**Hand-over after customer visit: robotic pool cleaner**

The customer is a consumer pool brand that has its products made under contract. It wants a corded robot that drives itself over the floor and walls of private in-ground pools, scrubs them and collects the dirt. Its buyers are owners who now vacuum by hand. Volume is 20,000 a year.

**Pool and supply**
- Pools to 15 × 7.5 m and 2.5 m deep, some with square-edged benches. Chlorinated or salt water; the robot dries in the sun.
- The brand's poolside supply stands 3.5 m back from the middle of a long side. It gives 28 V DC, 210 W continuously and 12 A for 5 s, and carries the stop button.
- Its floating cable is 13 mm thick with three cores: plus, minus and data. We choose the length.

**Cleaning**
- At least 15 m³/h through the filter, and 10 m/min over the floor.
- A scrubbed path at least 200 mm wide.
- It must steer out of corners, and a stone in the drive must not break it.
- Room for 5 litres of debris, up to 2 kg wet.

**Handling**
- At most 550 × 490 × 390 mm and 12.5 kg drained.
- One person lifts it out full of water: 200 N on the handle. People will also pull it in by the cable: 150 N.
- The owner empties it at the poolside in under a minute, without tools.
- The brand posts worn brush surfaces to owners, who must fit them without tools.

**Safety and life**
- IP68 at 2.5 m. A 12 mm test finger must not reach moving pump parts.
- Two hours a cycle, 100 cycles a year, three years' warranty.

**Cost**
- 230 euros ex works, packed, without the supply. The brand said plainly that it will drop features before it moves this figure.

The designer's answer:

### What the pool asks for

The farthest corner sets the cable: 3.5 m to the edge, 2.5 m down and √(7.5² + 7.5²) = 10.6 m across make 16.6 m. I take 18.3 m.

Three loads size the structure: 200 N on the handle, 150 N on the cable and a jammed drive. The pump must move 15 m³/h, or 4.2 L/s. I allow it 5 kPa, about half of it lost before the propeller. That is an estimate until a prototype runs.

### Choices that set the layout

| Question | Taken | Alternative | Why it loses |
|---|---|---|---|
| Running gear | Tracks | Four 150 mm wheels, 400 mm apart at the length limit | The belly is 18 mm up; once the front wheels pass a bench edge, it sits on the edge |
| Brush drive | From the track drives | A third 20 W gearmotor | All motors at their limits would draw about 12.3 A, above the supply's 12 A; one more shaft seal |
| Debris | Basket lifted out of the top | Bag under the belly | The owner must turn over a robot that weighs up to 20 kg with its water |
| Pump | Axial propeller | Centrifugal wheel | At 2,900 rpm, 4.2 L/s and 0.51 m head, specific speed is about 310, far into the axial range |
| Motors | Brushed | Brushless | 600 hours does not call for them, and three more complex drives work against 230 euros |

The basket takes the rear of the body. The dry motor housing sits ahead of it, with the propeller on top. Water enters a 170 × 28 mm slot in the belly at about 0.9 m/s, rises into the basket, leaves through its four sides and is thrown out through the lid and both flanks.

### Getting onto a wall

The front wheel is 150 mm over the cleats. The track stands about 2.7 mm ahead of the bumper, so it meets the wall first. The rear wheel is 79 mm; a second large one would add 35 mm of length.

Each 20 W gearmotor gives 1.5 N·m at 100 rpm. Its 12-tooth pinion drives a 44-tooth ring inside the front wheel:

- Speed: 100 × 12/44 = 27.3 rpm, and 0.446 m a turn makes 12.2 m/min.
- Pull: I allow each brush half 0.5 N·m. The front one costs 0.5 at the motor and the slower rear one 0.27. That leaves 0.73 × 44/12 / 0.071 m = 38 N a track before gear losses. The robot should weigh about 6 N under water.

Two motors let the robot turn on the spot.

In a jam the board limits each motor to 2.7 N·m, then backs it off. Tooth force is 2.7 / 0.015 = 180 N, or 192 N along the line of pressure. It acts 27 mm outside the outer bearing. With 36 mm between the bearings, the outer one carries about 330 N and the inner one 140 N, so the gearhead carries little of it. The 10 mm shaft beside the seal bends at 192 × 22 / 98 = 43 MPa. The 7 mm square under the pinion governs: 31 MPa of bending and 38 MPa of twist make 73 MPa, against about 200 for stainless 316 at yield. A sudden stop adds the rotor's momentum; that peak is still to be worked out.

### Brushes an owner can change

A second pinion in each ring turns one half of the front brush at 100 rpm. Its tips move at 0.47 m/s against the track's 0.20, so they scrub. The rear wheels turn the rear halves. The flaps reach 2 mm below the ground line, so the floor bends them.

The flaps stand on a soft sleeve that wraps round a hexagon tube and closes with T-shaped tabs. The tube stays in its bearings when the sleeve is changed.

### Keeping water out of the motors

One housing holds the board and all three motors. At 2.5 m, water presses its lid down with 0.240 × 0.116 m × 25 kPa = 700 N, onto the housing's flange. A 3.5 mm cord in the lid's groove, squeezed by a quarter, seals it. Each drive leaves through a pod with an O-ring and lip seal. The pump motor's brass end shield stands in the water and cools it.

### Basket, lid and lift

The space inside the nets is 249 × 139 × 172 mm, or 6.0 L. About 0.096 m² of open filter keeps the speed through the cloth near 0.04 m/s. A rubber flap holds the debris in when the flow stops.

For the handle, 200 N over 310 mm gives 15.5 N·m. The front shell alone, taken as a 40 × 33 × 3 mm channel, sees about 4 MPa before the twist from its bow. The screw bosses are the weaker place. I estimate 17 to 19 MPa with webs, against about 42 for ASA in a short pull; 300 lifts and creep have yet to be worked in.

### Materials and tools for 20,000 a year

| Pieces | Material | Process |
|---|---|---|
| Chassis, side plates, shell, deck, lid skin, front panel, frames and their liners, handle shells, bumper, track covers, vents, grilles, latch strip | ASA | Injection moulding |
| Lid liner, manifold, propeller guard and cover | ABS | Injection moulding |
| Wheels, wheel discs, brush axles and plugs | Acetal | Injection moulding |
| Pinions, brush supports | PA6 | Injection moulding |
| Wheel and brush bushes | HDPE | Injection moulding |
| Motor housing and lid, drive pods, propeller, cable clamp | PP-GF30 | Injection moulding; pod bearing seats bored |
| Basket, its floor, handle and filter panels | PP | Injection moulding, panels over die-cut cloth |
| Tracks; brush mats; lamp window | TPU; TPE; PC | Injection moulding |
| Brush tubes | PVC | Extruded, sawn |
| Skirt, flaps, gasket, basket seals | EPDM | Pressed in moulds |
| Floats | Closed-cell foam | Moulded |
| Drive shafts | Stainless 316 | Turned, milled, ground |
| Basket springs | Stainless 304 | Coiled |
| Control and lamp boards | FR4 | Etched, populated |

Moulding asks for 1° of draft on walls and 0.6° on ribs and bores. Body walls are 3 mm and the housing's 4 mm. Where mould halves shut on each other beside a piece, the edges lean 4°. Tracks, wheels, covers, pods and brush ends are the same left and right, so each needs one tool.

### Bought parts and cable

Motors, bearings, lip seals, O-rings, sealed sockets, the temperature probe, the swivel and the screws are bought. The cable passes the deck through a bushing. Three ribs squeeze it by 2.25 mm ahead of a slack loop, so the pull should not reach the plug.

With 2.5 mm² cores the cable has 0.25 Ω. The motors take 178 W, the cable about 12 W and the board a few watts, so the supply gives roughly 193 W. With all motors at their limits it gives 10.4 A.

### Assembly and service

1. Build the motor unit, close it and test it for leaks.
2. Fit skirt, springs, seal and brush supports to the chassis, then the motor unit.
3. Add shell, cable, guard, manifold, vents, nose and deck.
4. Add basket, lid, frames and handle.
5. Push in the brushes, then fit side plates, gears, wheels, tracks and covers.

With the lid open, two screws free the cover over the propeller.

### Check against the brief

- **Size:** met, 485 × 438 × 341 mm for 550 × 490 × 390.
- **Mass:** met by calculation, about 11 kg for 12.5.
- **Cable reach:** met, 18.3 m for 16.6 m.
- **Supply:** 10.4 A of 12 A is met by calculation. 193 W of 210 W rests on estimated loads: measure it, and cut the pump's current if it runs higher.
- **Speed:** met at rated motor speed, 12.2 m/min for 10.
- **Flow, wall climbing and bench edges:** to be tested.
- **Steering:** to be tested in corners; each track has its own motor.
- **Scrubbed path:** 200 mm met in sum, 240 mm of flaps over a 278 mm span. The middle 22 mm has none and waits for the next pass. Ask the brand whether two 128 mm strips count as one path; if not, the rear support must move off the middle.
- **Debris:** volume met, 6.0 L for 5; the 2 kg load is to be tested.
- **Emptying and brush change:** no tools needed; the minute is to be timed.
- **Handle 200 N, cable 150 N, jammed drive:** to be tested.
- **Test finger:** guard bars leave at most 8.3 mm between them and 9 mm beneath, and outlet bars 8.1 mm; the vents are to be tried with the finger.
- **IP68, chlorinated and salt water, sun and 600 hours:** to be tested in two-hour cycles. Suppliers must first confirm the acetal, PA6 and TPU grades for chlorine.
- **Cost:** not costed; parts, tools and packing must be priced against 230 euros before release. Brushed motors, brushes without their own motor and shared left and right tools serve it.

Weak spots still open:

- Lowered level, the robot may trap 0.4 to 0.5 L of air and hardly sink until it is tilted. Bleed holes at the top of the pocket must be drawn.
- The notches that vent the basket's collar let about 1% of the flow past the filter. The pump must move that much more than 15 m³/h.
- The track has no tensioner, only 5.6 mm of stretch. Its slack after creep must be worked out; it may need an idler.
- A new cable is a workshop job.
- The 304 springs are the metal most at risk in salt water. They must change to 316.

design.py (build123d, millimetres) builds the pieces and their assembly, and ends with product, the parts list, where each made piece names the folder of its shop programs. Its other words: bodies: what moves as one, the first standing still; joins: how the copies of a body hold; joints: a tree, each at 0 in the pose drawn; stops: copies that meet at the end of a range; couples: gears, screws, belts and cables; rolls: how it runs on the floor; cables: drawn only; order: each copy with the way it comes from, and how far; show: about six seconds of the product at work; along: threaded on before the wire is fixed; limbs: a latch, tab or flap that bends as part of its piece; yearly: how many are made in a year; spec: the ratings, loads, sizes and flows of such a product; drives: what moves each axis; tools: tool points with their payload. Part 1 of 4:

FILE: design.py
"""Corded, tracked pool cleaner with two drive motors, two split brushes and a top-loading basket.

x points to the robot's left, y to its rear, z up; y = 0 at the front wheel axis.
"""
import math
from functools import cache

from build123d import *


WALL = 3
PLAY = 0.3
DRAFT, SLIGHT = math.tan(math.radians(1)), math.tan(math.radians(0.6))  # draft on walls; on ribs, bosses and bores
SHUT_ANGLE = 4  # lean of the edges at which the halves of a mould shut on each other
SHUT = math.tan(math.radians(SHUT_ANGLE))
INSIDE_R, ROOT_R = WALL / 2, 1  # in the corners between walls, and at the roots of ribs and bosses
SIDES = (1, -1)  # left, right
X, Y, Z = Vector(1, 0, 0), Vector(0, 1, 0), Vector(0, 0, 1)

# Running gear; axes are (y, z)
FRONT_AXIS, REAR_AXIS, BRUSH_AXIS = (0, 75), (370, 39.5), (-24, 43)
DRIVE_AXIS = (32, 99)
SPAN = math.dist(FRONT_AXIS, REAR_AXIS)
TILT = math.degrees(math.atan2(FRONT_AXIS[1] - REAR_AXIS[1], REAR_AXIS[0]))
TRACK_IN, TRACK_WIDE, BAND, CLEAT, CLEATS, CLEAT_WIDE = 175, 42, 3, 2.5, 49, 38
STRETCH = 5.6  # the loop is moulded this much shorter than its path round the wheels
TRACK_TEETH, TRACK_TOOTH, FRONT_TEETH, REAR_TEETH = 97, 6, 40, 20
MODULE, PINION_TEETH, RING_TEETH, SHIFT, BACKLASH = 2.5, 12, 44, 0.4, 0.3
WHEEL_TURN = -6 * 360 / FRONT_TEETH
WHEEL_IN, WHEEL_WIDE, GEAR_WIDE = 177, 30, 18.5
STUB_D, BUSH_D, JOURNAL_D, SLEEVE_D, AXLE_HEX = 25, 30, 22, 27, 18
PLATE_IN, PLATE_OUT, GUARD_IN = 170, 173, 164
COVER_IN, COVER_OUT, COVER_EDGE = 208.5, 218, CLEAT + BAND + 1.5
DISH_SCREWS, DISH_RIBS = [(-6, 99), (37, 43)], (0, 72, 150, 190, 280)  # y and z; degrees
SKID_OUT, SKID_EDGE = 198, CLEAT + BAND + TRACK_TOOTH + 1.2
# Along and across the line between the wheels
PLATE_SCREWS = [(105, 32), (105, -32), (290, 17), (290, -17)]
COVER_POSTS, COVER_CLIPS = [(135, 30), (135, -30), (255, 19), (255, -19)], [(155, -1), (235, 1)]

# Brushes
BRUSH_IN, ROW_WIDE, ROWS, SPIRAL = 10, 26, 5, 15
BRUSH_OUT = BRUSH_IN + ROWS * ROW_WIDE
SCRUB = 2  # the floor bends the flaps back by this much
FLAPS, FLAP_R, HUB_R, END_D = 16, BRUSH_AXIS[1] + SCRUB, 19, 50
REAR_FLAP_R = REAR_AXIS[1] + SCRUB
TUBE_HEX, TUBE_WALL, PLUG_D = 28, 2, 14
FLOOD_HOLES, FLOOD_D, FLOOD_R = 3, 5, 14
HOOD_R, FOOT_SCREWS = 46, (6, 19)

# Body
SHOULDER_Z, SHOULDER_RISE = 229, 0.105  # the seam under the deck: height at y = 0, and slope
DIAGONAL_Z, DIAGONAL_RISE, DIAGONAL_FROM = 97, 0.33, 30  # the seam between chassis and shell
WIDEST, WIDEST_AT, FLANK_BOW = 180, 170, 1700  # half width, its y, radius in plan
FLANK_LEAN, BEVEL_LEAN, CORNER_R = 0.17, -0.55, 9
NOSE_BOW, TAIL_BOW = 400, 2700  # radii in plan
NOSE_LINE, NOSE_LEAN = [(-63, 70), (-67.5, 150, 300)], 0.2
TAIL_Y, TAIL_LEAN = 357, 0.09
# Crown line of deck and lid: y, z, share of the nose's bow, fall at x = 150
CROWN = [(-57.5, 200, 1, 0), (-53, 222.5, 1, 0), (-46, 246, 1, 3), (-33, 261, 1, 8), (-12, 267, 0.9, 10), (6, 272, 0.8, 10),
         (21, 284, 0.7, 14), (46, 296, 0.6, 18), (85, 304, 0.5, 20), (145, 311, 0.3, 22), (215, 316, 0.1, 22), (280, 317, 0, 21),
         (322, 312, 0, 18), (345, 300, 0, 12), (354.5, 283, 0, 5), (357, 266, 0, 0), (358.5, 245, 0, 0)]
SHELL_FRONT, SHELL_RIBS, NOSE_TOES = [(-17, 60), (-15, 134), (-22, 138), (-4, 245)], (56, 160, 260), (58, 115)
TUB_RIBS, TAIL_TOE, TOE_LONG = (2, 80, 200), 45, 7  # toes that back the seams against the suction
FLOOR_Z, TUB_HALF, TUB_WIDEST_AT, TUB_LEAN, TUB_TAIL, TUB_TAIL_LEAN = 18, 150.7, 185, 0.09, 316, 0.18
TRAY_Z, TRAY_HALF, TRAY_FRONT, BULKHEAD_Y = BRUSH_AXIS[1] + HOOD_R, 124, -54, -14
INLET_HALF, INLET_Y, INLET_WIDE, THROAT_Z = 85, 226, 28, 53
SEAL_Z, SEAL_SEAT = 45, 2.5  # the shoulder for the throat's seal, and the wall above it
LIP_PRESS = 0.8  # the lips that seal the basket at throat and rim are bent by this much
SKIRT_HALF, SKIRT_DEEP, SKIRT_PLUGS = 108, 32, (-93, -31, 31, 93)
DRAIN_Z, DRAIN_HIGH, DRAINS, DRAIN_PLUGS = 95, 30, (-60, -20, 20, 60), (-60, 0, 60)
WEEP_X, WEEP_Y = 62, 270
SPRING_X, SPRING_D, SPRING_WIRE, SPRING_FREE = 116, 14, 1.0, 38

# Frame and handle
FRAME_PROUD, FRAME_FOOT, FRAME_CORNER, FRAME_EDGE = 3.2, 88, 45, 10
RAIL_IN, RAIL_FRONT, RAIL_TOP, RAIL_REAR = 158, (329, 34), (258, 342, 150), (306, 38)
SIDE_WINDOW = [(-18.4, 70), (420, 70), (420, 209), (335, 209), (337, 262), (296, 296, 30), (262, 312, 90), (24, 304, 20), (-10, 175),
               (-18.4, 118)]
FRONT_WINDOW = [(-20, 133), (125, 133, 24), (152, 298), (152, 380), (-20, 380)]
REAR_WINDOW = [(-20, 70), (136, 70), (140, 255, 10), (RAIL_IN, 268), (RAIL_IN, 380), (-20, 380)]
RAIL_DRAINS = (150, 232)
BUMPER, BUMPER_PROUD, BUMPER_RIBS, BUMPER_PITCH = [(91, 87), (73, 142, 9)], 6.5, 7, 20
BUMPER_FIELD, BUMPER_STRAKE, BUMPER_RELIEF = [(90, 70), (68, 135.5, 5)], [(76.5, 93), (67, 122)], 1.2
# Handle, from its middle out: x, front y, rear y, underside z, top z
HANDLE_ROWS = [(0, -47, 6, 307, 340), (60, -42.5, 10.5, 306, 339), (120, -28, 25, 303, 336), (175, -5, 46, 299.5, 331.5)]
HANDLE_END, HANDLE_BACK = [(-70, 299), (7, 299), (36, 320), (36, 360), (-70, 360)], 10
HANDLE_WEBS = [(22.5, 298.5), (35, 305.3), (43, 329.3)]  # where they meet the frame's walls
VENT = [(-8.5, 176), (131, 200, 3), (137.5, 209, 6), (147, 241, 3), (4, 228)]
LOUVRE_LINE, LOUVRES, LOUVRE_PITCH = [(64.5, 194), (75.5, 230)], 4, 16
VENT_PEG, VENT_REACH = (22, 207), 152
LAMP_Z, LAMP_HALF, LAMP_HIGH, LED_X = 218.5, 35, 9, 19
LAMP_BOARD_Y, LAMP_BOARD, LED_RISE = -39, (64, 16), 2
FLOAT_X, FLOAT_Y, FLOAT_Z, FLOAT_SIZE, FLOAT_PEG = 98, -22, 195, (84, 70, 36), 18
PEG_D, PEG_DEEP = 11, 28

# Lid
LID_HALF, LID_FRONT, STRIP_WIDE, LID_BOW = 150, 50, 33, 700
HINGE, LID_OPEN = (347, 282), 95
PIN_D, KNUCKLE_R, HINGE_PIN = 4, 5, 18
HEEL_LONG, STOP_AHEAD, STOP_IN, STOP_HIGH = 9.2, 2.5, LID_HALF - 5, 3  # the open lid's stops, from its hinge
CHEEK_LONG, CHEEK_THICK, CHEEK_DROP, KNUCKLE_IN = 110, 3.8, 6.5, LID_HALF - 13
WELL_Z, LATCH_Y, LATCH_HALF = 272, 60, 12
RECESS_HALF, RECESS_FRONT, NOTCH_HALF = 30, 39, 30  # room for a finger at the lid, and at the basket's handle
GRILLE, GRILLE_SLOTS = [(56, 295, 6), (130, 289, 6), (127, 336, 6), (36, 339, 6)], 4
CHIMNEY, OUTLET_FRONT, OUTLET_BARS = (43, 74, 129), 95, 8  # half width, front, rear
DUCT = [(48, 90, 6), (48, 140, 30), (138, 277, 20), (138, 343, 4)]
CABLE_AT, CABLE_D = (-103, 30), 13
BUSHING_Z, BUSHING_HOLE = 264, 27  # the plug passes through the hole
SWIVEL_AT, SWIVEL_WAY = (419, 398, 19), (0.88, 0.42, -0.2)

# Basket
BASKET_HALF, BASKET_DEEP, BASKET_Z, BASKET_TOP, COLLAR_TOP = 135, 160, 51, 245, 267
COLLAR_HALF, COLLAR_DEEP, BAIL_Z, BASKET_WALL = 121, 146, 258, 2.2
BLEED_X, BLEED_WIDE, BLEED_HIGH = 105, 8, 1.6  # air ways over the rim's seal
PANEL_Z, PANEL_HIGH, LONG_PANEL, SHORT_PANEL = 149, 172, 216, 124
CATCH_HALF, CATCH_HIGH, TAB_HALF, TAB_HIGH, THUMB_R, FLUTE_X = 12, 42, 7, 16, 10, 121
PANEL_OUT, PANEL_IN, PANEL_LIP, CLOTH_INSET = 2.2, -5.8, 1.8, 1  # depths from the basket's inner face
PANEL_COLUMNS = {LONG_PANEL: 4, SHORT_PANEL: 3}
MESH_Z, NET_Z = PANEL_IN - 0.5, PANEL_IN - 1.3
DOOR_HINGE, DOOR_TOP, DOOR_RISE = (73.5, 46.5), 62, (-97, 97, -32, 27)

# Motor unit, all of it
BOX_HALF, BOX_WALL, BOX_FLOOR, BOX_TOP = 124, 4, 40, 147
BOX_PROFILE = [(3, BOX_TOP + 9), (4.5, 71, 27), (47, 70.5, 4), (48, BOX_FLOOR, 7), (125.5, BOX_FLOOR, 7), (127, BOX_TOP + 9)]
FLANGE = (137, -10, 140)  # half length, front, rear
CORD, CORD_AT, GROOVE_WIDE, GROOVE_DEEP = 3.5, 3, 4.6, 2.6  # the lid's seal, and how far it lies outside the mouth
LID_RIBS = (-92, -44, 44, 92)
MOTOR_FACE, POD_TURN, POD_EARS, POD_EAR_R = 118, 45, (-80, 0, 80), 33.5
GEARHEAD_D, GEARHEAD_PCD, PILOT_D, SHAFT_D, SHAFT_FLAT = 42, 35, 25, 8, 3
# Along the drive shaft from the gearmotor's face; a bearing is its bore, its outside and where it starts
BEARINGS, BEARING_WIDE = {"6802": (15, 24, 2.6), "6801": (12, 21, 39)}, 5
SOCKET_D, SOCKET_TO, GRUB_AT, MOTOR_SHAFT, NECK_D, STEM_D, SEAL_AT, SEAL_D, SQUARE = 17, 24, 13, 20, 14, 10, 47, 18, 7
REAMED_D, DRILLED_D, RELIEF_WIDE, END_THREAD, SEAT_OVER, BORE_UNDER = SHAFT_D + 0.03, 7.8, 0.8, 9, 0.005, 0.02
POD_HOLE = 28
FLAT_FROM = WHEEL_IN - MOTOR_FACE
SHAFT_END = FLAT_FROM + GEAR_WIDE - WALL
PUMP_Y, PUMP_D, PUMP_LONG, PUMP_PCD, SHIELD_D, SHIELD_HIGH = 87, 63, 99, 45, 32, 14
PROP_Z, PROP_HIGH, PROP_D, BLADES, BLADE_SWEEP = 178, 21, 80, 3, 84
GUARD_BARS, GUARD_FOOT = 24, 160
DUCT_FLOOR, DUCT_ROOF, MOUTH_X, MOUTH_Y = 202, 232, 160, (72, 129)
MANIFOLD = [(44, 43, 8), (50, 70, 10), (148, MOUTH_Y[0]), (175, MOUTH_Y[0]), (175, MOUTH_Y[1]), (148, MOUTH_Y[1]), (44, 131)]
VENT_PORT = [(MOUTH_Y[0] - 0.4, DUCT_FLOOR - 0.4), (MOUTH_Y[1] + 0.4, DUCT_FLOOR - 0.4), (MOUTH_Y[1] - 0.1, DUCT_ROOF + 0.4),
             (MOUTH_Y[0] + 0.1, DUCT_ROOF + 0.4)]  # a vent's collar at its root; it tapers into the manifold's mouth
BOARD_AT, BOARD_SIZE, BOARD_HOLES = (-76, 87, 56), (80, 62), (35.5, 26.5)
CLAMP_AT, CLAMP_BITE, SOCKET_AT, LAMP_SOCKET_AT, PROBE_AT = (-55, CABLE_AT[1], 163), 0.5, (72, CABLE_AT[1]), (106, 30), (70, 104)
CLAMP_DROP = 1.5  # the clamp's rib reaches this much further into the cable
LID_PORTS, RING_SQUEEZE = [(SOCKET_AT, 20, 2), (PROBE_AT, 8, 1.5), (LAMP_SOCKET_AT, 12, 1.5)], 0.22  # place, thread and O-ring cord
# Plugs on the control board, from its middle
BOARD_PLUGS = {"supply": (-34, -11), "data": (-26, -26), "pump": (-34, 4), "right drive": (4, -25), "left drive": (22, -25), "lamp": (4, 26),
               "probe": (16, 26)}


def place(axis, u, v, h):
    """A point from the two coordinates across an axis and the one along it."""
    return Vector({"x": (h, u, v), "y": (u, h, v), "z": (u, v, h)}[axis])


def outline(corners, axis="z", h=0, inset=0):
    """A closed wire through corners (u, v) or (u, v, radius), moved inward by inset."""
    spots = [Vector(c[0], c[1]) for c in corners]
    hand = math.copysign(1, sum(a.cross(b).Z for a, b in zip(spots, spots[1:] + spots[:1])))
    runs = []
    for k, spot in enumerate(spots):
        come, go = (spot - spots[k - 1]).normalized(), (spots[(k + 1) % len(spots)] - spot).normalized()
        turn = math.atan2(come.cross(go).Z, come.dot(go))
        tip = spot + Z.cross(come + go) * (hand * inset / (1 + come.dot(go)))
        if len(corners[k]) > 2 and corners[k][2]:
            radius = max(corners[k][2] - inset * hand * math.copysign(1, turn), 0.4)
            reach, sag = radius * math.tan(abs(turn) / 2), radius * (1 / math.cos(turn / 2) - 1)
            run = [tip - come * reach, tip + (go - come).normalized() * sag, tip + go * reach]
        else:
            run = [tip]
        runs.append([place(axis, p.X, p.Y, h) for p in run])
    return chain(runs)


def chain(runs):
    """A closed wire of lines from run to run; a run is one point, or three on an arc."""
    edges = []
    for run, after in zip(runs, runs[1:] + runs[:1]):
        if len(run) == 3:
            edges.append(Edge.make_three_point_arc(*run))
        if (after[0] - run[-1]).length > 1e-6:
            edges.append(Edge.make_line(run[-1], after[0]))
    return Wire(edges)


def prism(corners, axis, start, end, inset=0, draft=0):
    """An outline drawn out along an axis; with draft it narrows from start to end."""
    first = outline(corners, axis, start, inset)
    if not draft:
        return Solid.extrude(Face(first), place(axis, 0, 0, end - start))
    return Solid.make_loft([first, outline(corners, axis, end, inset + draft * abs(end - start))], ruled=True)


def rect(u0, u1, v0, v1, radius=0):
    return [(u0, v0, radius), (u1, v0, radius), (u1, v1, radius), (u0, v1, radius)]


def block(x0, x1, y0, y1, z0, z1):
    return prism(rect(x0, x1, y0, y1), "z", z0, z1)


def polar(radius, degrees, centre=(0, 0)):
    return centre[0] + radius * math.cos(math.radians(degrees)), centre[1] + radius * math.sin(math.radians(degrees))


def rib(p, q, axis, root, edge, thick=2.4):
    """A straight rib between two points across an axis; it thins from its root to its edge."""
    across = math.degrees(math.atan2(q[1] - p[1], q[0] - p[0])) + 90
    return prism([polar(s * thick / 2, across, end) for end, s in ((p, -1), (q, -1), (q, 1), (p, 1))], axis, root, edge, 0, SLIGHT)


def swept_round(plan, *section):
    """A closed ring from the corners (outset, z) of its section, led round a plan."""
    loops = [outline(plan, "z", z, -outset) for outset, z in section]
    skins = [Face(*sorted((a, b), key=lambda w: -w.length)[:1], [min(a, b, key=lambda w: w.length)]) if p[1] == q[1] else Shell.make_loft([a, b], ruled=True)
             for a, b, p, q in zip(loops, loops[1:] + loops[:1], section, section[1:] + section[:1])]
    return Solid(Shell([face for skin in skins for face in skin.faces()])).fix()


def hexagon(flats, radius=0):
    return [(*polar(flats / math.sqrt(3), 60 * k), radius) for k in range(6)]


def pointing(at, way):
    return Location(Plane(origin=Vector(at), z_dir=Vector(way)))


def turned(profile, at=(0, 0, 0), way=Z):
    """A solid of revolution from corners (radius, height), standing at a point along a way."""
    return pointing(at, way) * Solid.revolve(Face(outline(profile, "y")), 360, Axis.Z)


def peg(at, way, length, d, draft=0):
    """A round peg or hole from a point along a way; it narrows by draft, and widens if that is negative."""
    return turned([(0, 0), (d / 2, 0), (d / 2 - draft * length, length), (0, length)], at, way)


def flip(shape, side=-1):
    """The shape for one side of the robot, from that of the left."""
    return shape if side > 0 else shape.mirror(Plane.YZ)


def both(*shapes):
    return [flip(shape, side) for shape in shapes for side in SIDES]


def mirrored(half):
    """A whole outline from the corners of its left half."""
    return half + [(-c[0], *c[1:]) for c in half[::-1]]


def flat(corners):
    return Face(outline(corners))


def ring_of(count, radius, start=0, centre=(0, 0)):
    return [polar(radius, start + 360 * k / count, centre) for k in range(count)]


def boss(at, way, length, d):
    """A screw boss from its free face toward its root."""
    return peg(at, way, length, 2 * d + 0.4, -SLIGHT)


def pilot(at, way, depth, d):
    """The hole for a thread-forming screw, with a lead-in."""
    r = 0.41 * d
    return turned([(0, 0), (r + 0.5, 0), (r, 0.5), (r - SLIGHT * depth, depth), (0, depth)], at, way)


def clearance(seat, way, d, depth=WALL):
    """The through hole under a screw head that faces a way."""
    return peg(Vector(seat) + Vector(way), -Vector(way), depth + 1.5, d + 0.5)


def cup(seat, way, length, d, floor=WALL):
    """The outside of a well in which a screw head sits."""
    return peg(Vector(seat) - Vector(way) * floor, way, length + floor, 1.9 * d + 6.5, -DRAFT)


def well(seat, way, length, d):
    return peg(seat, way, length, 1.9 * d + 2, -DRAFT)


def plug(at, way, grip):
    """A rubber pull-through plug for a 5 mm hole."""
    return turned([(0, -0.5), (2.4, -0.5), (2.4, grip), (3.1, grip), (3.1, grip + 0.8), (1.5, grip + 4), (0, grip + 4)], at, way)


def on_axis(axis, side, x, turn=0):
    """The place of a piece whose z points outward along a cross axis."""
    return Location(Plane(origin=(side * x, *axis), x_dir=Y, z_dir=X * side)) * Rot(0, 0, side * turn)


def on_track(along, across):
    """The y and z of a point given along and across the line between the wheels."""
    return polar(across, 90 - TILT, polar(along, -TILT, FRONT_AXIS))


def over_shoulder(lift=0):
    return prism([(-300, shoulder(-300) + lift), (600, shoulder(600) + lift), (600, 700), (-300, 700)], "x", -400, 400)


def over_diagonal(lift=0):
    level = diagonal(DIAGONAL_FROM) + lift
    return prism([(-300, level), (DIAGONAL_FROM, level), (600, diagonal(600) + lift), (600, 700), (-300, 700)], "x", -400, 400)


def shoulder(y):
    return SHOULDER_Z + SHOULDER_RISE * y


def diagonal(y):
    return DIAGONAL_Z + DIAGONAL_RISE * y


def half_width(y, z, lean=FLANK_LEAN):
    return WIDEST - (y - WIDEST_AT) ** 2 / (2 * FLANK_BOW) + lean * (z - shoulder(y))


def nose_y(x, z):
    y, knee = NOSE_LINE[1][:2]
    return y + NOSE_LEAN * (z - knee) + x * x / (2 * NOSE_BOW)


def tail_y(x, z):
    return TAIL_Y + TAIL_LEAN * (z - shoulder(TAIL_Y)) - x * x / (2 * TAIL_BOW)


STATIONS = (-90, 150, 390)


@cache
def flanks(inset):
    """The body between its two flanks, which flare up to the shoulder."""
    return Solid.make_loft([outline(mirrored([(half_width(y, z) - inset, z) for z in (60, 330)]), "y", y) for y in STATIONS])


@cache
def bevels(inset):
    """The body between the two bevels that lean in above the shoulder."""
    return Solid.make_loft([outline(mirrored([(half_width(y, z, BEVEL_LEAN), z) for z in (190, 350)]), "y", y, inset) for y in STATIONS])


@cache
def ends(inset):
    """The body between its bowed nose and tail."""
    rows = []
    for x in (-200, 0, 200):
        nose = [(c[0] + x * x / (2 * NOSE_BOW), *c[1:]) for c in NOSE_LINE]
        rows.append(outline([*nose, (nose_y(x, 300), 300), (tail_y(x, 300), 300), (tail_y(x, 70), 70)], "x", x, inset))
    return Solid.make_loft(rows)


@cache
def roof(inset):
    """The body under the crown of deck and lid, from nose to tail."""
    steps = [0]
    for a, b in zip(CROWN, CROWN[1:]):
        steps.append(steps[-1] + math.dist(a[:2], b[:2]))
    rows = []
    for x in (-195, -130, -65, 0, 65, 130, 195):
        fall = 0.7 * (x / 150) ** 2 + 0.3 * (x / 150) ** 4
        spots = [Vector(x, y + x * x / 2 * (bow / NOSE_BOW - (y > 300) / TAIL_BOW), z - drop * min(fall, 2)) for y, z, bow, drop in CROWN]
        line = Edge.make_spline(spots, parameters=steps).geom_adaptor()
        spots = [p + Vector(line.DN(s, 1)).cross(X).normalized() * inset for p, s in zip(spots, steps)]
        low = [Vector(x, spots[-1].Y, 180 + inset), Vector(x, spots[0].Y, 180 + inset)]
        rows.append(Wire([Edge.make_spline(spots, parameters=steps), *Wire.make_polygon([spots[-1], *low, spots[0]], close=False).edges()]))
    return Solid.make_loft(rows)


def creases(solid, keep):
    """The sharp edges of a solid whose middles pass a test."""
    found = []
    for edge in solid.edges():
        spot = edge.position_at(0.5)
        if keep(spot):
            normals = [f.normal_at(spot) for f in solid.faces() if any(edge.is_same(e) for e in f.edges())]
            if normals[0].dot(normals[-1]) < 0.97:
                found.append(edge)
    return found


def inside_corners(part, keep):
    """The sharp inside edges of a part whose middles pass a test."""
    beside, found = {}, []
    for face in part.faces():
        for edge in face.edges():
            beside.setdefault(edge, []).append(face)
    for edge, faces in beside.items():
        spot = edge.position_at(0.5)
        if keep(spot) and faces[0].normal_at(spot).cross(faces[-1].normal_at(spot)).dot(edge.tangent_at(0.5)) < -0.2:
            found.append(edge)
    return found


def level(value, *heights):
    """Whether a coordinate lies at one of some heights."""
    return any(abs(value - height) < 0.01 for height in heights)


@cache
def hull(inset):
    """The body under the shoulder, with round rear corners."""
    form = (flanks(inset) & ends(inset)).solid()
    return form.fillet(CORNER_R - inset, creases(form, lambda p: p.Y > 300 and 100 < p.Z < 280))


@cache
def dome(inset):
    """The body over the shoulder, with a round edge between crown and bevels."""
    form = (roof(inset) & bevels(inset) & over_shoulder(-14)).solid()
    return form.fillet(CORNER_R - inset, creases(form, lambda p: p.Z > shoulder(p.Y) - 13))


@cache
def cage(inset):
    """The outer form of the left side frame, before its windows are cut."""
    rows, across = [], []
    for x in (50, 130, 210):
        fall = (x - RAIL_IN) * 0.03
        nose = [(c[0] + x * x / (2 * NOSE_BOW) - FRAME_PROUD, *c[1:]) for c in NOSE_LINE]
        front = (nose_y(x, RAIL_FRONT[0] - fall) - FRAME_PROUD, RAIL_FRONT[0] - fall, RAIL_FRONT[1])
        rear = (tail_y(x, RAIL_REAR[0] - fall) + FRAME_PROUD, RAIL_REAR[0] - fall, RAIL_REAR[1])
        rows.append(outline([*nose, front, (RAIL_TOP[0], RAIL_TOP[1] - fall, RAIL_TOP[2]), rear, (tail_y(x, 70) + FRAME_PROUD, 70)], "x", x, inset))
    for y in STATIONS:
        knee = shoulder(y) + 28
        foot, side = half_width(y, FRAME_FOOT) + FRAME_PROUD, half_width(y, knee) + FRAME_PROUD
        across.append(outline([(30, FRAME_FOOT - 2), (foot, FRAME_FOOT, FRAME_CORNER), (side, knee, 120), (side - 3, 370), (30, 370)], "y",
                              y, inset))
    form = (Solid.make_loft(rows) & Solid.make_loft(across)).solid()
    return form.fillet(FRAME_EDGE - inset, creases(form, lambda p: p.X > 51))


def side_window(outset=0):
    return prism(SIDE_WINDOW, "x", 200, 40, -outset - 0.4, DRAFT)


@cache
def grip(inset):
    """The outer form of the carrying handle; its hollow runs out of both ends."""
    rows = []
    for x, front, rear, low, top in [(-r[0], *r[1:]) for r in HANDLE_ROWS[:0:-1]] + HANDLE_ROWS:
        section = [(front - 1, low + 1, 5), (rear, low, 8), (rear, top + 1, 9), (front + 4, top - 1, 24)]
        rows.append(outline(section, "x", x * (1.003 if inset else 1), inset))
    return Solid.make_loft(rows)


def bowed(front, half, rear, start, end, bow, draft=0):
    """A slab from one height to another whose front edge is bowed in plan."""
    def wire(z, out):
        x = half - out
        edge = [Vector(s * x, front + out + (s * x) ** 2 / (2 * bow), z) for s in (-1, 0, 1)]
        return chain([edge, [Vector(x, rear - out, z)], [Vector(-x, rear - out, z)]])
    return Solid.make_loft([wire(start, 0), wire(end, draft * abs(end - start))], ruled=True)


def behind_handle(shift=0):
    """All that lies behind the seam between the handle's two shells."""
    middle, end = HANDLE_ROWS[0], HANDLE_ROWS[-1]
    return bowed(middle[2] - HANDLE_BACK + shift, 190, 120, 280, 360, end[0] ** 2 / (2 * (end[2] - middle[2])))


def handle_end(start, end, outset=0):
    """The room of the handle's end on the frame's corner, from one x to another; the seam across the rail leans in plan."""
    def wire(x):
        lean = SHUT * (RAIL_IN - x)
        (y0, z0), (y1, z1) = HANDLE_END[1:3]
        seam = [(y1 + lean, z1 + lean * (z1 - z0) / (y1 - y0)), (y1 + lean, HANDLE_END[3][1])]
        return outline([*HANDLE_END[:2], *seam, HANDLE_END[4]], "x", x, -outset)
    return Solid.make_loft([wire(start), wire(end)], ruled=True)


def tub_x(y, z):
    return TUB_HALF - (y - TUB_WIDEST_AT) ** 2 / (2 * FLANK_BOW) + TUB_LEAN * (z - FLOOR_Z)


def tub_y(x, z):
    return TUB_TAIL + TUB_TAIL_LEAN * (z - FLOOR_Z) - x * x / (2 * TAIL_BOW)


@cache
def tub(inset):
    """The outer form of the chassis, with the hood over the front brush."""
    levels = (FLOOR_Z + inset, 240 + inset)
    sides = Solid.make_loft([outline(mirrored([(tub_x(y, z) - inset, z) for z in levels]), "y", y) for y in STATIONS])
    length = Solid.make_loft([outline([(tub_y(x, 0) - inset, 0), (tub_y(x, 260) - inset, 260), (-70 - inset, 260), (-70 - inset, 0)], "x",
                                      x) for x in (-200, 0, 200)])
    form = (sides & length).solid()
    form = form.fillet(14 - inset, creases(form, lambda p: p.Y > 300 and 100 < p.Z < 160))
    y, r = BRUSH_AXIS[0], HOOD_R + inset
    arc = [Vector(-200, *polar(r, a, BRUSH_AXIS)) for a in (90, 48, 6)]
    hood = chain([arc, [Vector(-200, y + r + 5, 0)], [Vector(-200, -90, 0)], [Vector(-200, -90, arc[0].Z)]])
    return (form - Solid.extrude(Face(hood), X * 400)).solid()


def teardrop(inset, z=0, short=0):
    """The outline round both wheels, inset from the cleats and short at each end, with x along the line between them."""
    lean = 90 - TILT
    runs = [[polar(FRONT_AXIS[1] - inset, a, (short, 0)) for a in (lean, 180, -lean)],
            [polar(REAR_AXIS[1] - inset, a, (SPAN - short, 0)) for a in (-lean, 0, lean)]]
    return chain([[Vector(*p, z) for p in run] for run in runs])


def tear_slab(*levels):
    """A teardrop slab through levels (z, inset)."""
    return Solid.make_loft([teardrop(inset, z) for z, inset in levels], ruled=True)


def round_track(count):
    """Evenly spaced places on the track's pitch line; y points out of the loop."""
    line = teardrop(CLEAT + BAND / 2, 0, STRETCH / 4)
    nose = line.param_at_point((CLEAT + BAND / 2 + STRETCH / 4 - FRONT_AXIS[1], 0, 0))
    spots = [(nose + k / count) % 1 for k in range(count)]
    hand = -math.copysign(1, line.position_at(nose).cross(line.tangent_at(nose)).Z)
    return [Location(Plane(origin=line.position_at(s), x_dir=line.tangent_at(s) * hand, z_dir=Z)) for s in spots]


def gear_outline(teeth, low, high, fat, z, grow=0):
    """Involute teeth between two radii, thicker than nominal by fat; the first points along x."""
    pitch = MODULE * teeth / 2
    base, press = pitch * math.cos(math.radians(20)), math.radians(20)
    thick = MODULE * (math.pi / 2 + 2 * SHIFT * math.tan(press)) + fat + 2 * grow

    def half(r):
        roll = math.acos(min(base / r, 1))
        return math.degrees(thick / (2 * pitch) + math.tan(press) - press - math.tan(roll) + roll)
    radii = [low + grow, (max(low, base) + high) / 2, high + grow]
    return chain([[Vector(*polar(r, 360 * k / teeth + s * half(r)), z) for r in radii[::-s]] for k in range(teeth) for s in (-1, 1)])


def pinion_teeth():
    pitch = MODULE * PINION_TEETH / 2
    low, high = pitch - MODULE * (1.25 - SHIFT), pitch + MODULE * (0.85 + SHIFT)
    return Solid.make_loft([gear_outline(PINION_TEETH, low, high, -BACKLASH / 2, z, -z * SLIGHT) for z in (0, GEAR_WIDE)], ruled=True)


def pinion_turn(axis):
    """The angle at which a pinion on that axis meshes with the ring gear."""
    toward = math.degrees(math.atan2(axis[1] - FRONT_AXIS[1], axis[0] - FRONT_AXIS[0])) + TILT
    return toward + (WHEEL_TURN - toward) * RING_TEETH / PINION_TEETH - TILT


def d_hole(start, end, play=0.0, draft=0.0):
    """The shape of a motor's shaft where it has its flat, which faces +x."""
    flank = prism(rect(-9, SHAFT_FLAT + play / 2, -9, 9), "z", end, start, 0, -draft)
    return peg((0, 0, end), -Z, end - start, SHAFT_D + play, -draft) & flank


# Screws, as (the middle of the seat, the way the head faces)
def paired(x, y, z, way):
    return [(Vector(s * x, y, z), Vector(s * way.X, way.Y, way.Z)) for s in SIDES]


FOOT_FRONT = [(Vector(0, BRUSH_AXIS[0] - d, TRAY_Z + WALL), Z) for d in FOOT_SCREWS]
FOOT_REAR = [(Vector(0, REAR_AXIS[0] - HOOD_R - 4, REAR_AXIS[1] + d), -Y) for d in FOOT_SCREWS]
BOX_FEET = [s for y in (66, 108) for s in paired(95, y, FLOOR_Z + 5, -Z)]
PLATE_FIX = [s for spot in PLATE_SCREWS for s in paired(PLATE_OUT, *on_track(*spot), X)]
DISH_FIX = [s for spot in DISH_SCREWS for s in paired(GUARD_IN + WALL, *spot, X)]
PANEL_FIX, BUMPER_FIX = paired(100, -42, 113, -Y), paired(45, -51, 116, Y)
LAMP_FIX = paired(44, -35, 211, Y)
DECK_FIX, TOWER_FIX = paired(120, 327, 221, Z), paired(70, 60, DUCT_FLOOR + 2 * WALL, Z)
FRAME_FIX, TAIL_FIX = paired(148, -25, 116, X), paired(151, 354, 236, Y)
LINER_FIX = [s for y, z in ((105, 319), (205, 323), (280, 317), (322, 304)) for s in paired(RAIL_IN + 3.5, y, z, -X)]
HANDLE_FIX = [s for y, z in ((11, 311.5), (29, 320)) for s in paired(RAIL_IN - WALL, y, z, -X)]
GRIP_FIX = [s for x, y, z in ((35, -20, 322), (95, -10, 320)) for s in paired(x, y, z, Y)]
LID_FIX = [s for x, y in ((105, 130), (122, 215), (18, 310)) for s in paired(x, y, WELL_Z + 5, -Z)]
STRIP_FIX = paired(70, 72, WELL_Z + 5, -Z)
BOX_LID_FIX = [s for x, y in [(x, y) for x in (22, 66, 110) for y in (-5, 135)] + [(132, 90), (132, 36)]
               for s in paired(x, y, BOX_TOP + BOX_WALL, Z)]
CLAMP_FIX = [(Vector(CLAMP_AT) + (0, s * 12.5, WALL), Z) for s in SIDES]
GUARD_FIX = [(Vector(x, y, 168), Z) for x, y in ring_of(4, 53.5, 45, (0, PUMP_Y))]
MANIFOLD_FIX = [s for x, y in ((140, 63), (142, 138), (30, 35)) for s in paired(x, y, DUCT_FLOOR + WALL, Z)]
COVER_FIX = paired(36, 82, WELL_Z - 4.5, Z)
POD_FIX = [s for a in POD_EARS for s in paired(MOTOR_FACE + 21, *polar(POD_EAR_R, POD_TURN + a, DRIVE_AXIS), X)]
BOARD_FIX = [(Vector(BOARD_AT) + (s * BOARD_HOLES[0], t * BOARD_HOLES[1], 1.6), Z) for s in SIDES for t in SIDES]
GEARHEAD_FIX = [s for spot in ring_of(4, GEARHEAD_PCD / 2, POD_TURN + 45, DRIVE_AXIS) for s in paired(MOTOR_FACE + 4, *spot, X)]
PUMP_FIX = [(Vector(x, y, BOX_TOP + BOX_WALL), Z) for x, y in ring_of(4, PUMP_PCD / 2, 0, (0, PUMP_Y))]


# Chassis and body


def drain_windows():
    """Four windows in the tail, and the holes for their flap's plugs."""
    windows = [prism(rect(x - 16, x + 16, DRAIN_Z, DRAIN_Z + DRAIN_HIGH, 4), "y", 345, 318, 0, DRAFT) for x in DRAINS]
    return windows + [peg((x, 345, DRAIN_Z + DRAIN_HIGH + 10), -Y, 20, 5) for x in DRAIN_PLUGS]


def pod_notch():
    """The drive pod drops into it; its sides lean open."""
    (y, z), r = DRIVE_AXIS, POD_HOLE / 2
    foot, mouth = r * (1 - SHUT), r * (1 + 2 * SHUT)
    return prism([(y - foot, z - r, r - 0.4), (y + foot, z - r, r - 0.4), (y + mouth, z + 2 * r), (y - mouth, z + 2 * r)], "x", 140, 165)


def pedestal(at, under, inset):
    """An eight-sided post that ends some way under a screw's seat and widens downward."""
    return prism(ring_of(8, 7.8, 22.5, (at.X, at.Y)), "z", at.Z - under, FLOOR_Z, inset, -DRAFT)


def spring_post():
    """The spring's end coil is pushed over three ribs."""
    r = SPRING_D / 2 - SPRING_WIRE
    fin = prism([(r - 1.5, 0), (r + 0.05, 0), (r + 0.05, 4), (r - 0.9, 7), (r - 1.5, 7)], "y", -0.6, 0.6)
    return peg((0, 0, 0), Z, 11, 2 * r - 1.2, SLIGHT) + [Rot(0, 0, 120 * k) * fin for k in range(3)]


def inlet_plan(y=0):
    return rect(-INLET_HALF, INLET_HALF, y - INLET_WIDE / 2, y + INLET_WIDE / 2, 5)

def make_chassis():
    """The tub that carries everything: inlet throat, drain windows, hood over the front brush, bosses."""
    floor, front = FLOOR_Z + WALL, BULKHEAD_Y - WALL
    slot, reach = inlet_plan(INLET_Y), FRAME_FIX[0][0].X - WALL - 0.5
    with BuildPart() as chassis:
        add(tub(0) - tub(WALL) - over_diagonal())
        add(block(-200, 200, -90, front, 0, 200) - bowed(TRAY_FRONT, TRAY_HALF, 0, 0, 100, NOSE_BOW), mode=Mode.SUBTRACT)
        # Bulkhead behind the front panel, with cheeks for the frame's screws
        add(prism(rect(-170, 170, front, BULKHEAD_Y), "z", TRAY_Z + 1, diagonal(DIAGONAL_FROM), 0, DRAFT) & tub(1.5))
        add(block(-TRAY_HALF, TRAY_HALF, BRUSH_AXIS[0], front + 1, TRAY_Z + 1, TRAY_Z + WALL))
        fillet(inside_corners(chassis.part, lambda p: p.Y > front + 1 or level(p.Z, TRAY_Z + WALL)), INSIDE_R)
        add(both(prism([(88, front), (TRAY_HALF - WALL, front), (TRAY_HALF - WALL, -33), (TRAY_HALF - 0.2, -33),
                        (TRAY_HALF - 0.2, front - 0.35), (reach, front - 0.1), (reach, BULKHEAD_Y + 0.2), (88, BULKHEAD_Y + 0.2)],
                       "z", TRAY_Z + 1, 124, 0, SLIGHT)))
        add([boss(at - way * WALL, -way, 22.5, 4.8) for at, way in FRAME_FIX] + [boss(at - way * WALL, -way, 23.5, 4.8) for at, way in PANEL_FIX])
        # The frame's bosses carry the robot when it is lifted: each has a gusset, and two webs to the bulkhead
        _, y, z = FRAME_FIX[0][0]
        gusset = prism([(TRAY_HALF - 1, z - 20), (TRAY_HALF + 17, z - 4), (TRAY_HALF + 17, z), (TRAY_HALF - 1, z)], "y", y - 2, y + 2)
        add(both((gusset & prism(rect(y - 1.3, y + 1.3, z - 22, z - 3), "x", TRAY_HALF - 1, TRAY_HALF + 18, 0, SLIGHT)).solid()))
        add(both(*[rib((y + 1, z + s * 3.6), (front + 1, z + s * 3.6), "x", TRAY_HALF - 1, reach - 0.3) for s in SIDES]))
        add([boss(at - way * WALL, -way, 24, 4.8) - tub(1.5) for at, way in PLATE_FIX + DISH_FIX])
        # Hollow pedestals under the deck's towers
        for at, way in DECK_FIX:
            add([pedestal(at, 22, 0) & tub(1.5), boss(at - Z * 6, -Z, 17, 4.8)])
            add(pedestal(at, 25, 2.5), mode=Mode.SUBTRACT)
        # Throat, rests and guides for the basket
        add([prism(slot, "z", floor - 1, SEAL_Z, -SEAL_SEAT - 1.4, SLIGHT), prism(slot, "z", SEAL_Z, THROAT_Z, -SEAL_SEAT, SLIGHT)])
        for y in (INLET_Y - 55, INLET_Y + 55):
            guide = [(118, floor - 1), (165, floor - 1), (165, 120), (BASKET_HALF + 8, 120), (BASKET_HALF + 0.9, 100),
                     (BASKET_HALF + PLAY, BASKET_Z - WALL), (119, BASKET_Z - WALL)]
            blade = prism(rect(100, 170, y - 1.9, y + 1.9), "z", floor - 1, 125, 0, SLIGHT)
            add(both((prism(guide, "y", y - 2, y + 2) & blade & tub(1.5)).solid()))
        for s, deep in ((-1, 16), (1, 40)):
            edge = INLET_Y + s * (BASKET_DEEP / 2 + PLAY)
            # The inner pair backs the basket's bottom bars against the suction
            for x, top, lead in ((BASKET_HALF - 3.5, 90, 10), (45, BASKET_Z + 10, 4)):
                guide = [(edge - s * 0.3, floor - 1), (edge + s * deep, floor - 1), (edge + s * (deep - 9), top), (edge + s * 4, top),
                         (edge + s * 0.3, top - lead)]
                blade = prism(rect(x - 1.5, x + 1.5, 100, 360), "z", floor - 1, 100, 0, SLIGHT)
                add(both((prism(guide, "x", x - 5, x + 5) & blade & tub(1.5)).solid()))
        add([cup(at, way, 4, 4.8) for at, way in BOX_FEET])
        # All their roots are round; the seats of seal and basket, and the rim, stay square
        square = (SEAL_Z, BASKET_Z - WALL, diagonal(DIAGONAL_FROM))
        fillet(inside_corners(chassis.part, lambda p: p.Y > BULKHEAD_Y + 1 and p.Z < 170 and not level(p.Z, *square)), ROOT_R)
        # Ribs whose toes rise inside the shell, and back its lower edge against the suction
        for y in TUB_RIBS:
            z = diagonal(max(y, DIAGONAL_FROM))
            x, top, foot = half_width(y, z) - WALL - PLAY, z + TOE_LONG, z - 50
            toe = [(x, foot), (x, z), (x - 0.1, top - 3), (x - 1.2, top), (x - 4, top), (x - 4 - DRAFT * (top - foot), foot)]
            add(both((prism(toe, "y", y - 2, y + 2) & rib((130, y), (180, y), "z", foot, top, 3.2) & tub(0.5)).solid()))
        # Spring posts, and a flat pad for the rear brush support
        add([Pos(s * SPRING_X, INLET_Y, floor - 1) * spring_post() for s in SIDES])
        pad = FOOT_REAR[0][0].Y
        add(prism(rect(-10, 10, REAR_AXIS[1] - 1, REAR_AXIS[1] + 27), "y", pad, pad + 4))
        add(prism(rect(-8.5, 8.5, REAR_AXIS[1] - 0.5, REAR_AXIS[1] + 26.5), "y", pad + 4, pad + 14, 0, -DRAFT), mode=Mode.SUBTRACT)
        add(prism(rect(-6, 6, pad - 12, pad), "z", REAR_AXIS[1] - 1, 110), mode=Mode.SUBTRACT)
        holes = [prism(slot, "z", FLOOR_Z - 1, THROAT_Z + 1, -0.4, SLIGHT)]
        holes += [peg((s * SPRING_X, INLET_Y, floor + 7.5), -Z, 12, 6.4, -DRAFT) for s in SIDES]
        holes += [well(at, way, 6, 4.8) for at, way in BOX_FEET]
        holes += [clearance(at, way, 4.8, 4) for at, way in BOX_FEET + FOOT_FRONT + FOOT_REAR]
        holes += [pilot(at - way * WALL, -way, abs(at.X) - WALL - tub_x(at.Y, at.Z) + 0.5, 4.8) for at, way in PLATE_FIX + DISH_FIX]
        holes += [pilot(at - way * WALL, -way, 22, 4.8) for at, way in FRAME_FIX + PANEL_FIX]
        holes += [pilot(at - Z * 6, -Z, 15, 4.8) for at, way in DECK_FIX]
        holes += [peg((x, INLET_Y + s * SKIRT_DEEP, FLOOR_Z - 1), Z, 5, 5) for x in SKIRT_PLUGS for s in SIDES]
        # Weep holes let out the water that stands below the throat; two tongues of the skirt shut them
        holes += [peg((s * WEEP_X, WEEP_Y, FLOOR_Z - 1), Z, 5, 6) for s in SIDES]
        holes += drain_windows()
        holes += both(pod_notch())
        add(holes, mode=Mode.SUBTRACT)
    return chassis.part


def make_throat_seal():
    """A folded lip on the throat; the basket's floor presses it down, and the inflow presses it tight."""
    seat, top = SEAL_SEAT - 0.1, DOOR_TOP - WALL + LIP_PRESS
    with BuildPart() as seal:
        add(swept_round(inlet_plan(), (seat, SEAL_Z), (seat + 1.8, SEAL_Z), (seat + 1.8, 49.5), (6.8, 53.3), (2.2, top), (1.4, top - 0.5),
                        (5.5, 53.3), (seat, 49.8)))
    return seal.part


def vent_port(inset, start, end):
    return prism(VENT_PORT, "x", start, end, inset, DRAFT)


def flank_ports():
    """The openings for a vent, its peg and a drive pod."""
    return [vent_port(-0.2, 190, 160), peg((190, *VENT_PEG), -X, 30, 5.2), peg((170, *DRIVE_AXIS), -X, 30, POD_HOLE)]


def shell_toes():
    return [(tub_x(y, diagonal(y) - 6) - WALL - PLAY, y, diagonal(y)) for y in SHELL_RIBS]


def tail_toe():
    """Just inside the rim of the tub's tail, as y and z."""
    z = diagonal(tub_y(TAIL_TOE, diagonal(TAIL_Y)) - WALL)
    return tub_y(TAIL_TOE, z) - WALL - PLAY, z


def make_shell():
    """The black band of flanks and tail between chassis and deck."""
    with BuildPart() as shell:
        add((hull(0) - hull(WALL)) & over_diagonal())
        add(over_shoulder(), mode=Mode.SUBTRACT)
        # The front edge lies under the frame's posts
        add(prism([(-100, 60), *SHELL_FRONT, (-100, 245)], "x", -200, 200), mode=Mode.SUBTRACT)
        # Ribs whose toes drop inside the chassis
        for x, y, z in shell_toes():
            toe = [(x - 4, z - 6), (x - 1, z - 6), (x, z + 1), (x + 6, z + 1), (half_width(y, z + 40) - 1.5, z + 40), (x + 2, z + 20)]
            blade = prism(rect(100, 200, y - 1.2, y + 1.2), "z", z - 7, z + 41, 0, SLIGHT)
            add(both((prism(toe, "y", y - 2, y + 2) & blade & hull(1.5)).solid()))
        # Two more back the tub's tail against the suction
        x, (y, z) = TAIL_TOE, tail_toe()
        toe = [(y - 4.5, z - TOE_LONG), (y - 2, z - TOE_LONG), (y, z), (y + 0.1, z + 1.5), (y + 9, z + 1.5), (y + 9, z + 40),
               (tail_y(x, z + 40) - 1.5, z + 40), (y - 4, z + 3)]
        add(both((prism(toe, "x", x - 2, x + 2) & rib((x, y - 6), (x, y + 10), "z", z - TOE_LONG, z + 41) & hull(1.5)).solid()))
        for at, way in DECK_FIX:
            add(prism([(at.X - 12, 356), (at.X - 8, at.Y - 8, 7), (at.X + 8, at.Y - 8, 7), (at.X + 12, 356)], "z", at.Z - 6, at.Z - 3) & hull(1.5))
            add(block(at.X - 10.5, at.X + 10.5, 344.8, 356, 205, at.Z - 5) & hull(1.5) & over_diagonal())
        for at, way in TAIL_FIX:
            foot = tail_y(at.X, 200) - WALL
            pad = prism(rect(at.X - 4, at.X + 4, 340, 360), "z", at.Z, 205, 0, -SHUT)
            pad = pad & prism([(foot - 0.35, at.Z), (foot, 205), (360, 205), (360, at.Z)], "x", -170, 170) & over_diagonal()
            add([boss(at - Y * 19, Y, 16, 3.5) & hull(1.5), pad & hull(1.5)])
        holes = [clearance(at, way, 4.8, 6) for at, way in DECK_FIX] + [pilot(at - Y * 3.4, -Y, 13.5, 3.5) for at, way in TAIL_FIX]
        holes += [*both(*flank_ports()), block(-60, 60, TAIL_Y - 0.2, 360, 260, 280)]  # a flat for the gate
        add(holes, mode=Mode.SUBTRACT)
    return shell.part


LAMP_TONGUE = mirrored([(LAMP_HALF - 3, LAMP_Z - LAMP_HIGH / 2, 4), (LAMP_HALF + 1, shoulder(-53) - 0.2)])


def lamp_slot(inset=0):
    return prism(LAMP_TONGUE, "y", -44, -60, inset - 0.15, DRAFT)


def float_pegs():
    return [Vector(s * FLOAT_X + t * FLOAT_PEG, FLOAT_Y, FLOAT_Z) for s in SIDES for t in SIDES]


def make_front_panel():
    """The glossy nose, with the notch for the lamp window and pegs for the floats."""
    with BuildPart() as panel:
        add((ends(0) - ends(WALL)) & prism(mirrored([(132, 96, 36), (158, 235)]), "y", 0, -80))
        add(over_shoulder(-0.1), mode=Mode.SUBTRACT)
        inside = [cup(at, way, 25, 4.8) for at, way in PANEL_FIX] + [peg(at, -Y, 16, 13, -DRAFT) for at, way in BUMPER_FIX]
        inside += [boss(at - Y * 2, -Y, 20, 3.5) for at, way in LAMP_FIX]
        inside += [peg(at + Y * PEG_DEEP, -Y, 62, PEG_D, -SLIGHT) for at in float_pegs()]
        add([form & ends(1.5) for form in inside])
        fillet(inside_corners(panel.part, lambda p: True), 0.8)  # small, so that the glossy face does not sink
        holes = [well(at, way, 25, 4.8) for at, way in PANEL_FIX] + [clearance(at, way, 4.8) for at, way in PANEL_FIX]
        holes += [peg(at - Y * WALL, -Y, 18, 8, -DRAFT) for at, way in BUMPER_FIX] + [clearance(at, way, 3.5) for at, way in BUMPER_FIX]
        holes += [pilot(at - Y * 2, -Y, 12, 3.5) for at, way in LAMP_FIX]
        holes += [peg(at + Y * PEG_DEEP, -Y, 62, PEG_D - 2.6, SLIGHT) & ends(WALL) for at in float_pegs()]
        add([*holes, lamp_slot(-0.2), block(-LAMP_HALF - 1.3, LAMP_HALF + 1.3, -60, -44, shoulder(-53) - 0.6, 230)], mode=Mode.SUBTRACT)
    return panel.part


def bumper_form(inset):
    return prism(mirrored(BUMPER), "y", -40, -80, inset - 0.4, DRAFT)


def over_tray(gap):
    """The room of the chassis' tray, with a gap round it that is kept narrow, for the pump draws through it."""
    return bowed(TRAY_FRONT - gap, TRAY_HALF + gap, 0, 70, 110, NOSE_BOW)


def make_bumper():
    """The ribbed guard that joins the two side frames under the nose."""
    with BuildPart() as bumper:
        form = (bumper_form(0) & ends(-BUMPER_PROUD)).solid()
        add(form.fillet(2.4, creases(form, lambda p: p.Y < nose_y(p.X, 150) + 1 and p.Z > 100)))
        add([bumper_form(2.5) & ends(BUMPER_RELIEF + 2.5 - BUMPER_PROUD), ends(-0.2) & block(-99, 99, -90, 0, 92, 160), over_tray(0.4)], mode=Mode.SUBTRACT)
        fillet(inside_corners(bumper.part, lambda p: abs(p.X) < 1), 0.7)  # small, so that the rim does not sink
        # A sunk field inside the rim, in which the ribs and two slanted strakes stand
        (x0, z0), (x1, z1) = BUMPER_STRAKE
        ribs = [rect(x - 1.8, x + 1.8, z0, 130, 1.7) for x in [(k - (BUMPER_RIBS - 1) / 2) * BUMPER_PITCH for k in range(BUMPER_RIBS)]]
        ribs += [[(s * x + t * 1.7, z, 1) for x, z, t in ((x0, z0, -1), (x0, z0, 1), (x1, z1, 1), (x1, z1, -1))] for s in SIDES]
        field = prism(mirrored(BUMPER_FIELD), "y", -80, -50) - [prism(corners, "y", -81, -49) for corners in ribs]
        add(field - ends(BUMPER_RELIEF - BUMPER_PROUD), mode=Mode.SUBTRACT)
        add([boss(at - Y * WALL, -Y, 20, 3.5) & ends(2.5 - BUMPER_PROUD) for at, way in BUMPER_FIX])
        add(block(-4, 4, -66, -50, BUMPER[0][1] - 0.4, BUMPER[0][1] + 1) - over_tray(0.4))  # a pad for the gate
        add([pilot(at - Y * WALL, -Y, 11, 3.5) for at, way in BUMPER_FIX], mode=Mode.SUBTRACT)
    return bumper.part


def lamp_cup(inset, start, end):
    return prism(rect(1 - LAMP_HALF, LAMP_HALF - 1, LAMP_Z - 12, LAMP_Z + 8, 3), "y", start, end, inset, DRAFT)


def make_lamp_window():
    """A clear cup whose tongue shows in the nose; the lamp board is potted into it."""
    wide, high = LAMP_BOARD
    with BuildPart() as window:
        add([lamp_slot() & ends(-0.3), lamp_cup(-0.5, -33, -46)])
        add([prism(rect(min(at.X, at.X * 0.85) - 5, max(at.X, at.X * 0.85) + 5, at.Z - 4, at.Z + 4, 3.5), "y", at.Y, at.Y - 2)
             for at, way in LAMP_FIX])
        seat = prism(rect(-wide / 2 - 0.3, wide / 2 + 0.3, LAMP_Z - 2.3 - high / 2, LAMP_Z - 1.7 + high / 2, 1), "y", LAMP_BOARD_Y - 1.6,
                     -32, 0, -DRAFT)
        room = prism(rect(-wide / 2 + 1, wide / 2 - 1, LAMP_Z - 1 - high / 2, LAMP_Z - 3 + high / 2, 1), "y", -38, -44, 0, DRAFT)
        add([seat, room, prism(rect(-31, 31, LAMP_Z - 2.5, LAMP_Z + 2.7, 2), "y", -42, -56, 0, DRAFT) & ends(1.7)], mode=Mode.SUBTRACT)
        fillet(inside_corners(window.part, lambda p: level(p.Y, -44) or p.Y < -47), 0.8)
        add([clearance(at, way, 3.5) for at, way in LAMP_FIX], mode=Mode.SUBTRACT)
    return window.part


def lid_well(outset, start=WELL_Z):
    return bowed(LID_FRONT - 0.5 - outset, LID_HALF + 0.5 + outset, 400, start, 340, LID_BOW, -DRAFT)


def finger_recess(outset):
    """A groove behind the deck's brow, in which fingertips hook under the latch strip."""
    return prism(rect(-RECESS_HALF, RECESS_HALF, RECESS_FRONT, LID_FRONT + 12, 6), "z", WELL_Z - outset, 310, -outset, -DRAFT)


def bushing_well(outset):
    return peg((*CABLE_AT, BUSHING_Z - outset), Z, 36, BUSHING_HOLE + 6 + 2 * outset, -DRAFT)


def chimney(inset, start, end, draft=0, front=CHIMNEY[1]):
    half, _, rear = CHIMNEY
    return prism(rect(-half, half, front, rear, 6), "z", start, end, inset, draft)


def basket_plan(outset, radius=4):
    return rect(-BASKET_HALF - outset, BASKET_HALF + outset, INLET_Y - BASKET_DEEP / 2 - outset, INLET_Y + BASKET_DEEP / 2 + outset, radius)


def knuckle(r, start, end, foot=()):
    """A lug round the lid's hinge, whose sides run straight to any further corners."""
    y, z = HINGE
    return prism([(y + r, z + r, r - 0.1), (y - r, z + r, r - 0.1), (y - r, z - r, r - 0.1), *(foot or [(y + r, z - r, r - 0.1)])], "x", start, end)


def hinge_bore():
    return peg((LID_HALF, *HINGE), X, 25, PIN_D + PLAY)


def make_deck():
    """The hood and shoulders, with the well in which the lid lies."""
    under, room = lid_well(WALL, WELL_Z - WALL), (lid_well(0) + finger_recess(0)).solid()
    under = under.fillet(INSIDE_R + WALL, creases(under, lambda p: p.Y < TAIL_Y and p.Z < 330))
    room = room.fillet(INSIDE_R, creases(room, lambda p: p.Y < TAIL_Y and level(p.Z, WELL_Z)))
    with BuildPart() as deck:
        add((dome(0) - dome(WALL)) & over_shoulder())
        add(under & roof(2) & bevels(2))
        fillet(inside_corners(deck.part, lambda p: True), INSIDE_R)
        add([finger_recess(WALL) & roof(2), bushing_well(WALL) & roof(2)])
        add([room, bushing_well(0), peg((*CABLE_AT, BUSHING_Z + 1), -Z, 6, BUSHING_HOLE)], mode=Mode.SUBTRACT)
        # The heels of the open lid butt against a stop beside each knuckle
        y, z = HINGE[0] - STOP_AHEAD, WELL_Z + STOP_HIGH
        add(both(prism([(y - 7, WELL_Z - 1), (y, WELL_Z - 1), (y - 0.1, z), (y - 3, z)], "x", STOP_IN, LID_HALF + 2)))
        add(both(knuckle(KNUCKLE_R, LID_HALF + 0.5, RAIL_IN - 0.4, [(HINGE[0] + 2, HINGE[1] - KNUCKLE_R), (HINGE[0] + 2.8, WELL_Z - 2),
                                                                   (HINGE[0] + KNUCKLE_R + 0.2, WELL_Z - 2)])))
        # Hollow towers: the rear pair stands on the shell, the front pair on the pump's manifold
        add([cup(at, way, WELL_Z - at.Z - 1, 4.8) for at, way in DECK_FIX] + [cup(at, way, WELL_Z - at.Z - 1, 3.5) for at, way in TOWER_FIX])
        fillet(inside_corners(deck.part, lambda p: level(p.Z, WELL_Z - WALL) and p.Y > LID_FRONT and 50 < abs(p.X) < BASKET_HALF), ROOT_R)
        # Toes behind the front panel's upper edge
        for x in NOSE_TOES:
            z = shoulder(nose_y(x, SHOULDER_Z))
            y = nose_y(x + 1.2, z) + WALL + 0.25
            toe = [(y + 1.2, z - 7), (y + 5, z - 7), (y + 20, z + 40), (y - 3, z + 40), (y - 3, z + 0.6), (y, z + 0.6), (y + 0.1, z - 3)]
            add(both((prism(toe, "x", x - 2, x + 2) & rib((x, y - 5), (x, y + 22), "z", z + 41, z - 8, 2.7) & roof(1.5)).solid()))
        # Ribs whose toes drop inside the shell
        for y in (40, 180, 280):
            z, x = shoulder(y), half_width(y, shoulder(y) - 6) - WALL - PLAY
            toe = [(x - 4, z - 6), (x - 1, z - 6), (x, z + 0.5), *[(half_width(y, z + h, BEVEL_LEAN) - 1.7, z + h) for h in (0.5, 18)],
                   (x - 6, z + 10)]
            add(both(prism(toe, "y", y - 1, y + 1)))
        # Toes behind the upper edge of the shell's tail
        x, z = TAIL_TOE, shoulder(TAIL_Y - WALL)
        y, root = tail_y(x, z) - WALL - PLAY, WELL_Z - WALL / 2
        toe = [(y - 4.5, z - TOE_LONG), (y - 1.5, z - TOE_LONG), (y, z + 0.6), (y + 1.5, z + 0.6), (y + 1.5, root), (y - 14, root)]
        add(both((prism(toe, "x", x - 2, x + 2) & rib((x, y - 16), (x, y + 3), "z", root, z - TOE_LONG)).solid()))
        holes = [well(at, way, 60, 4.8) for at, way in DECK_FIX] + [clearance(at, way, 4.8) for at, way in DECK_FIX]
        holes += [well(at, way, WELL_Z - at.Z + 1, 3.5) for at, way in TOWER_FIX] + [clearance(at, way, 3.5) for at, way in TOWER_FIX]
        holes += [prism(basket_plan(4.5), "z", WELL_Z - 4, WELL_Z + 1), chimney(-2.7, WELL_Z - 4, WELL_Z + 1)]
        holes += [prism(rect(2 - LID_HALF, LID_HALF - 2, INLET_Y - NOTCH_HALF, INLET_Y + NOTCH_HALF, 6), "z", WELL_Z - 4, WELL_Z + 1)]
        holes += [prism(rect(-LATCH_HALF - 1, LATCH_HALF + 1, LATCH_Y - 4, LATCH_Y + 1.3), "z", WELL_Z - 4, WELL_Z + 1)]
        holes += [*both(hinge_bore()), block(-60, 60, TAIL_Y - 0.2, 360, 260, 280)]  # a flat for the gate
        add(holes, mode=Mode.SUBTRACT)
    return deck.part


def over_flange_foot(lift=0):
    """All above the lower ends of the flange under the left rail, which rise inward."""
    return over_shoulder(9 + lift).rotate(Axis((WIDEST, 0, shoulder(0) + 9), (0, 1, SHOULDER_RISE)), SHUT_ANGLE)
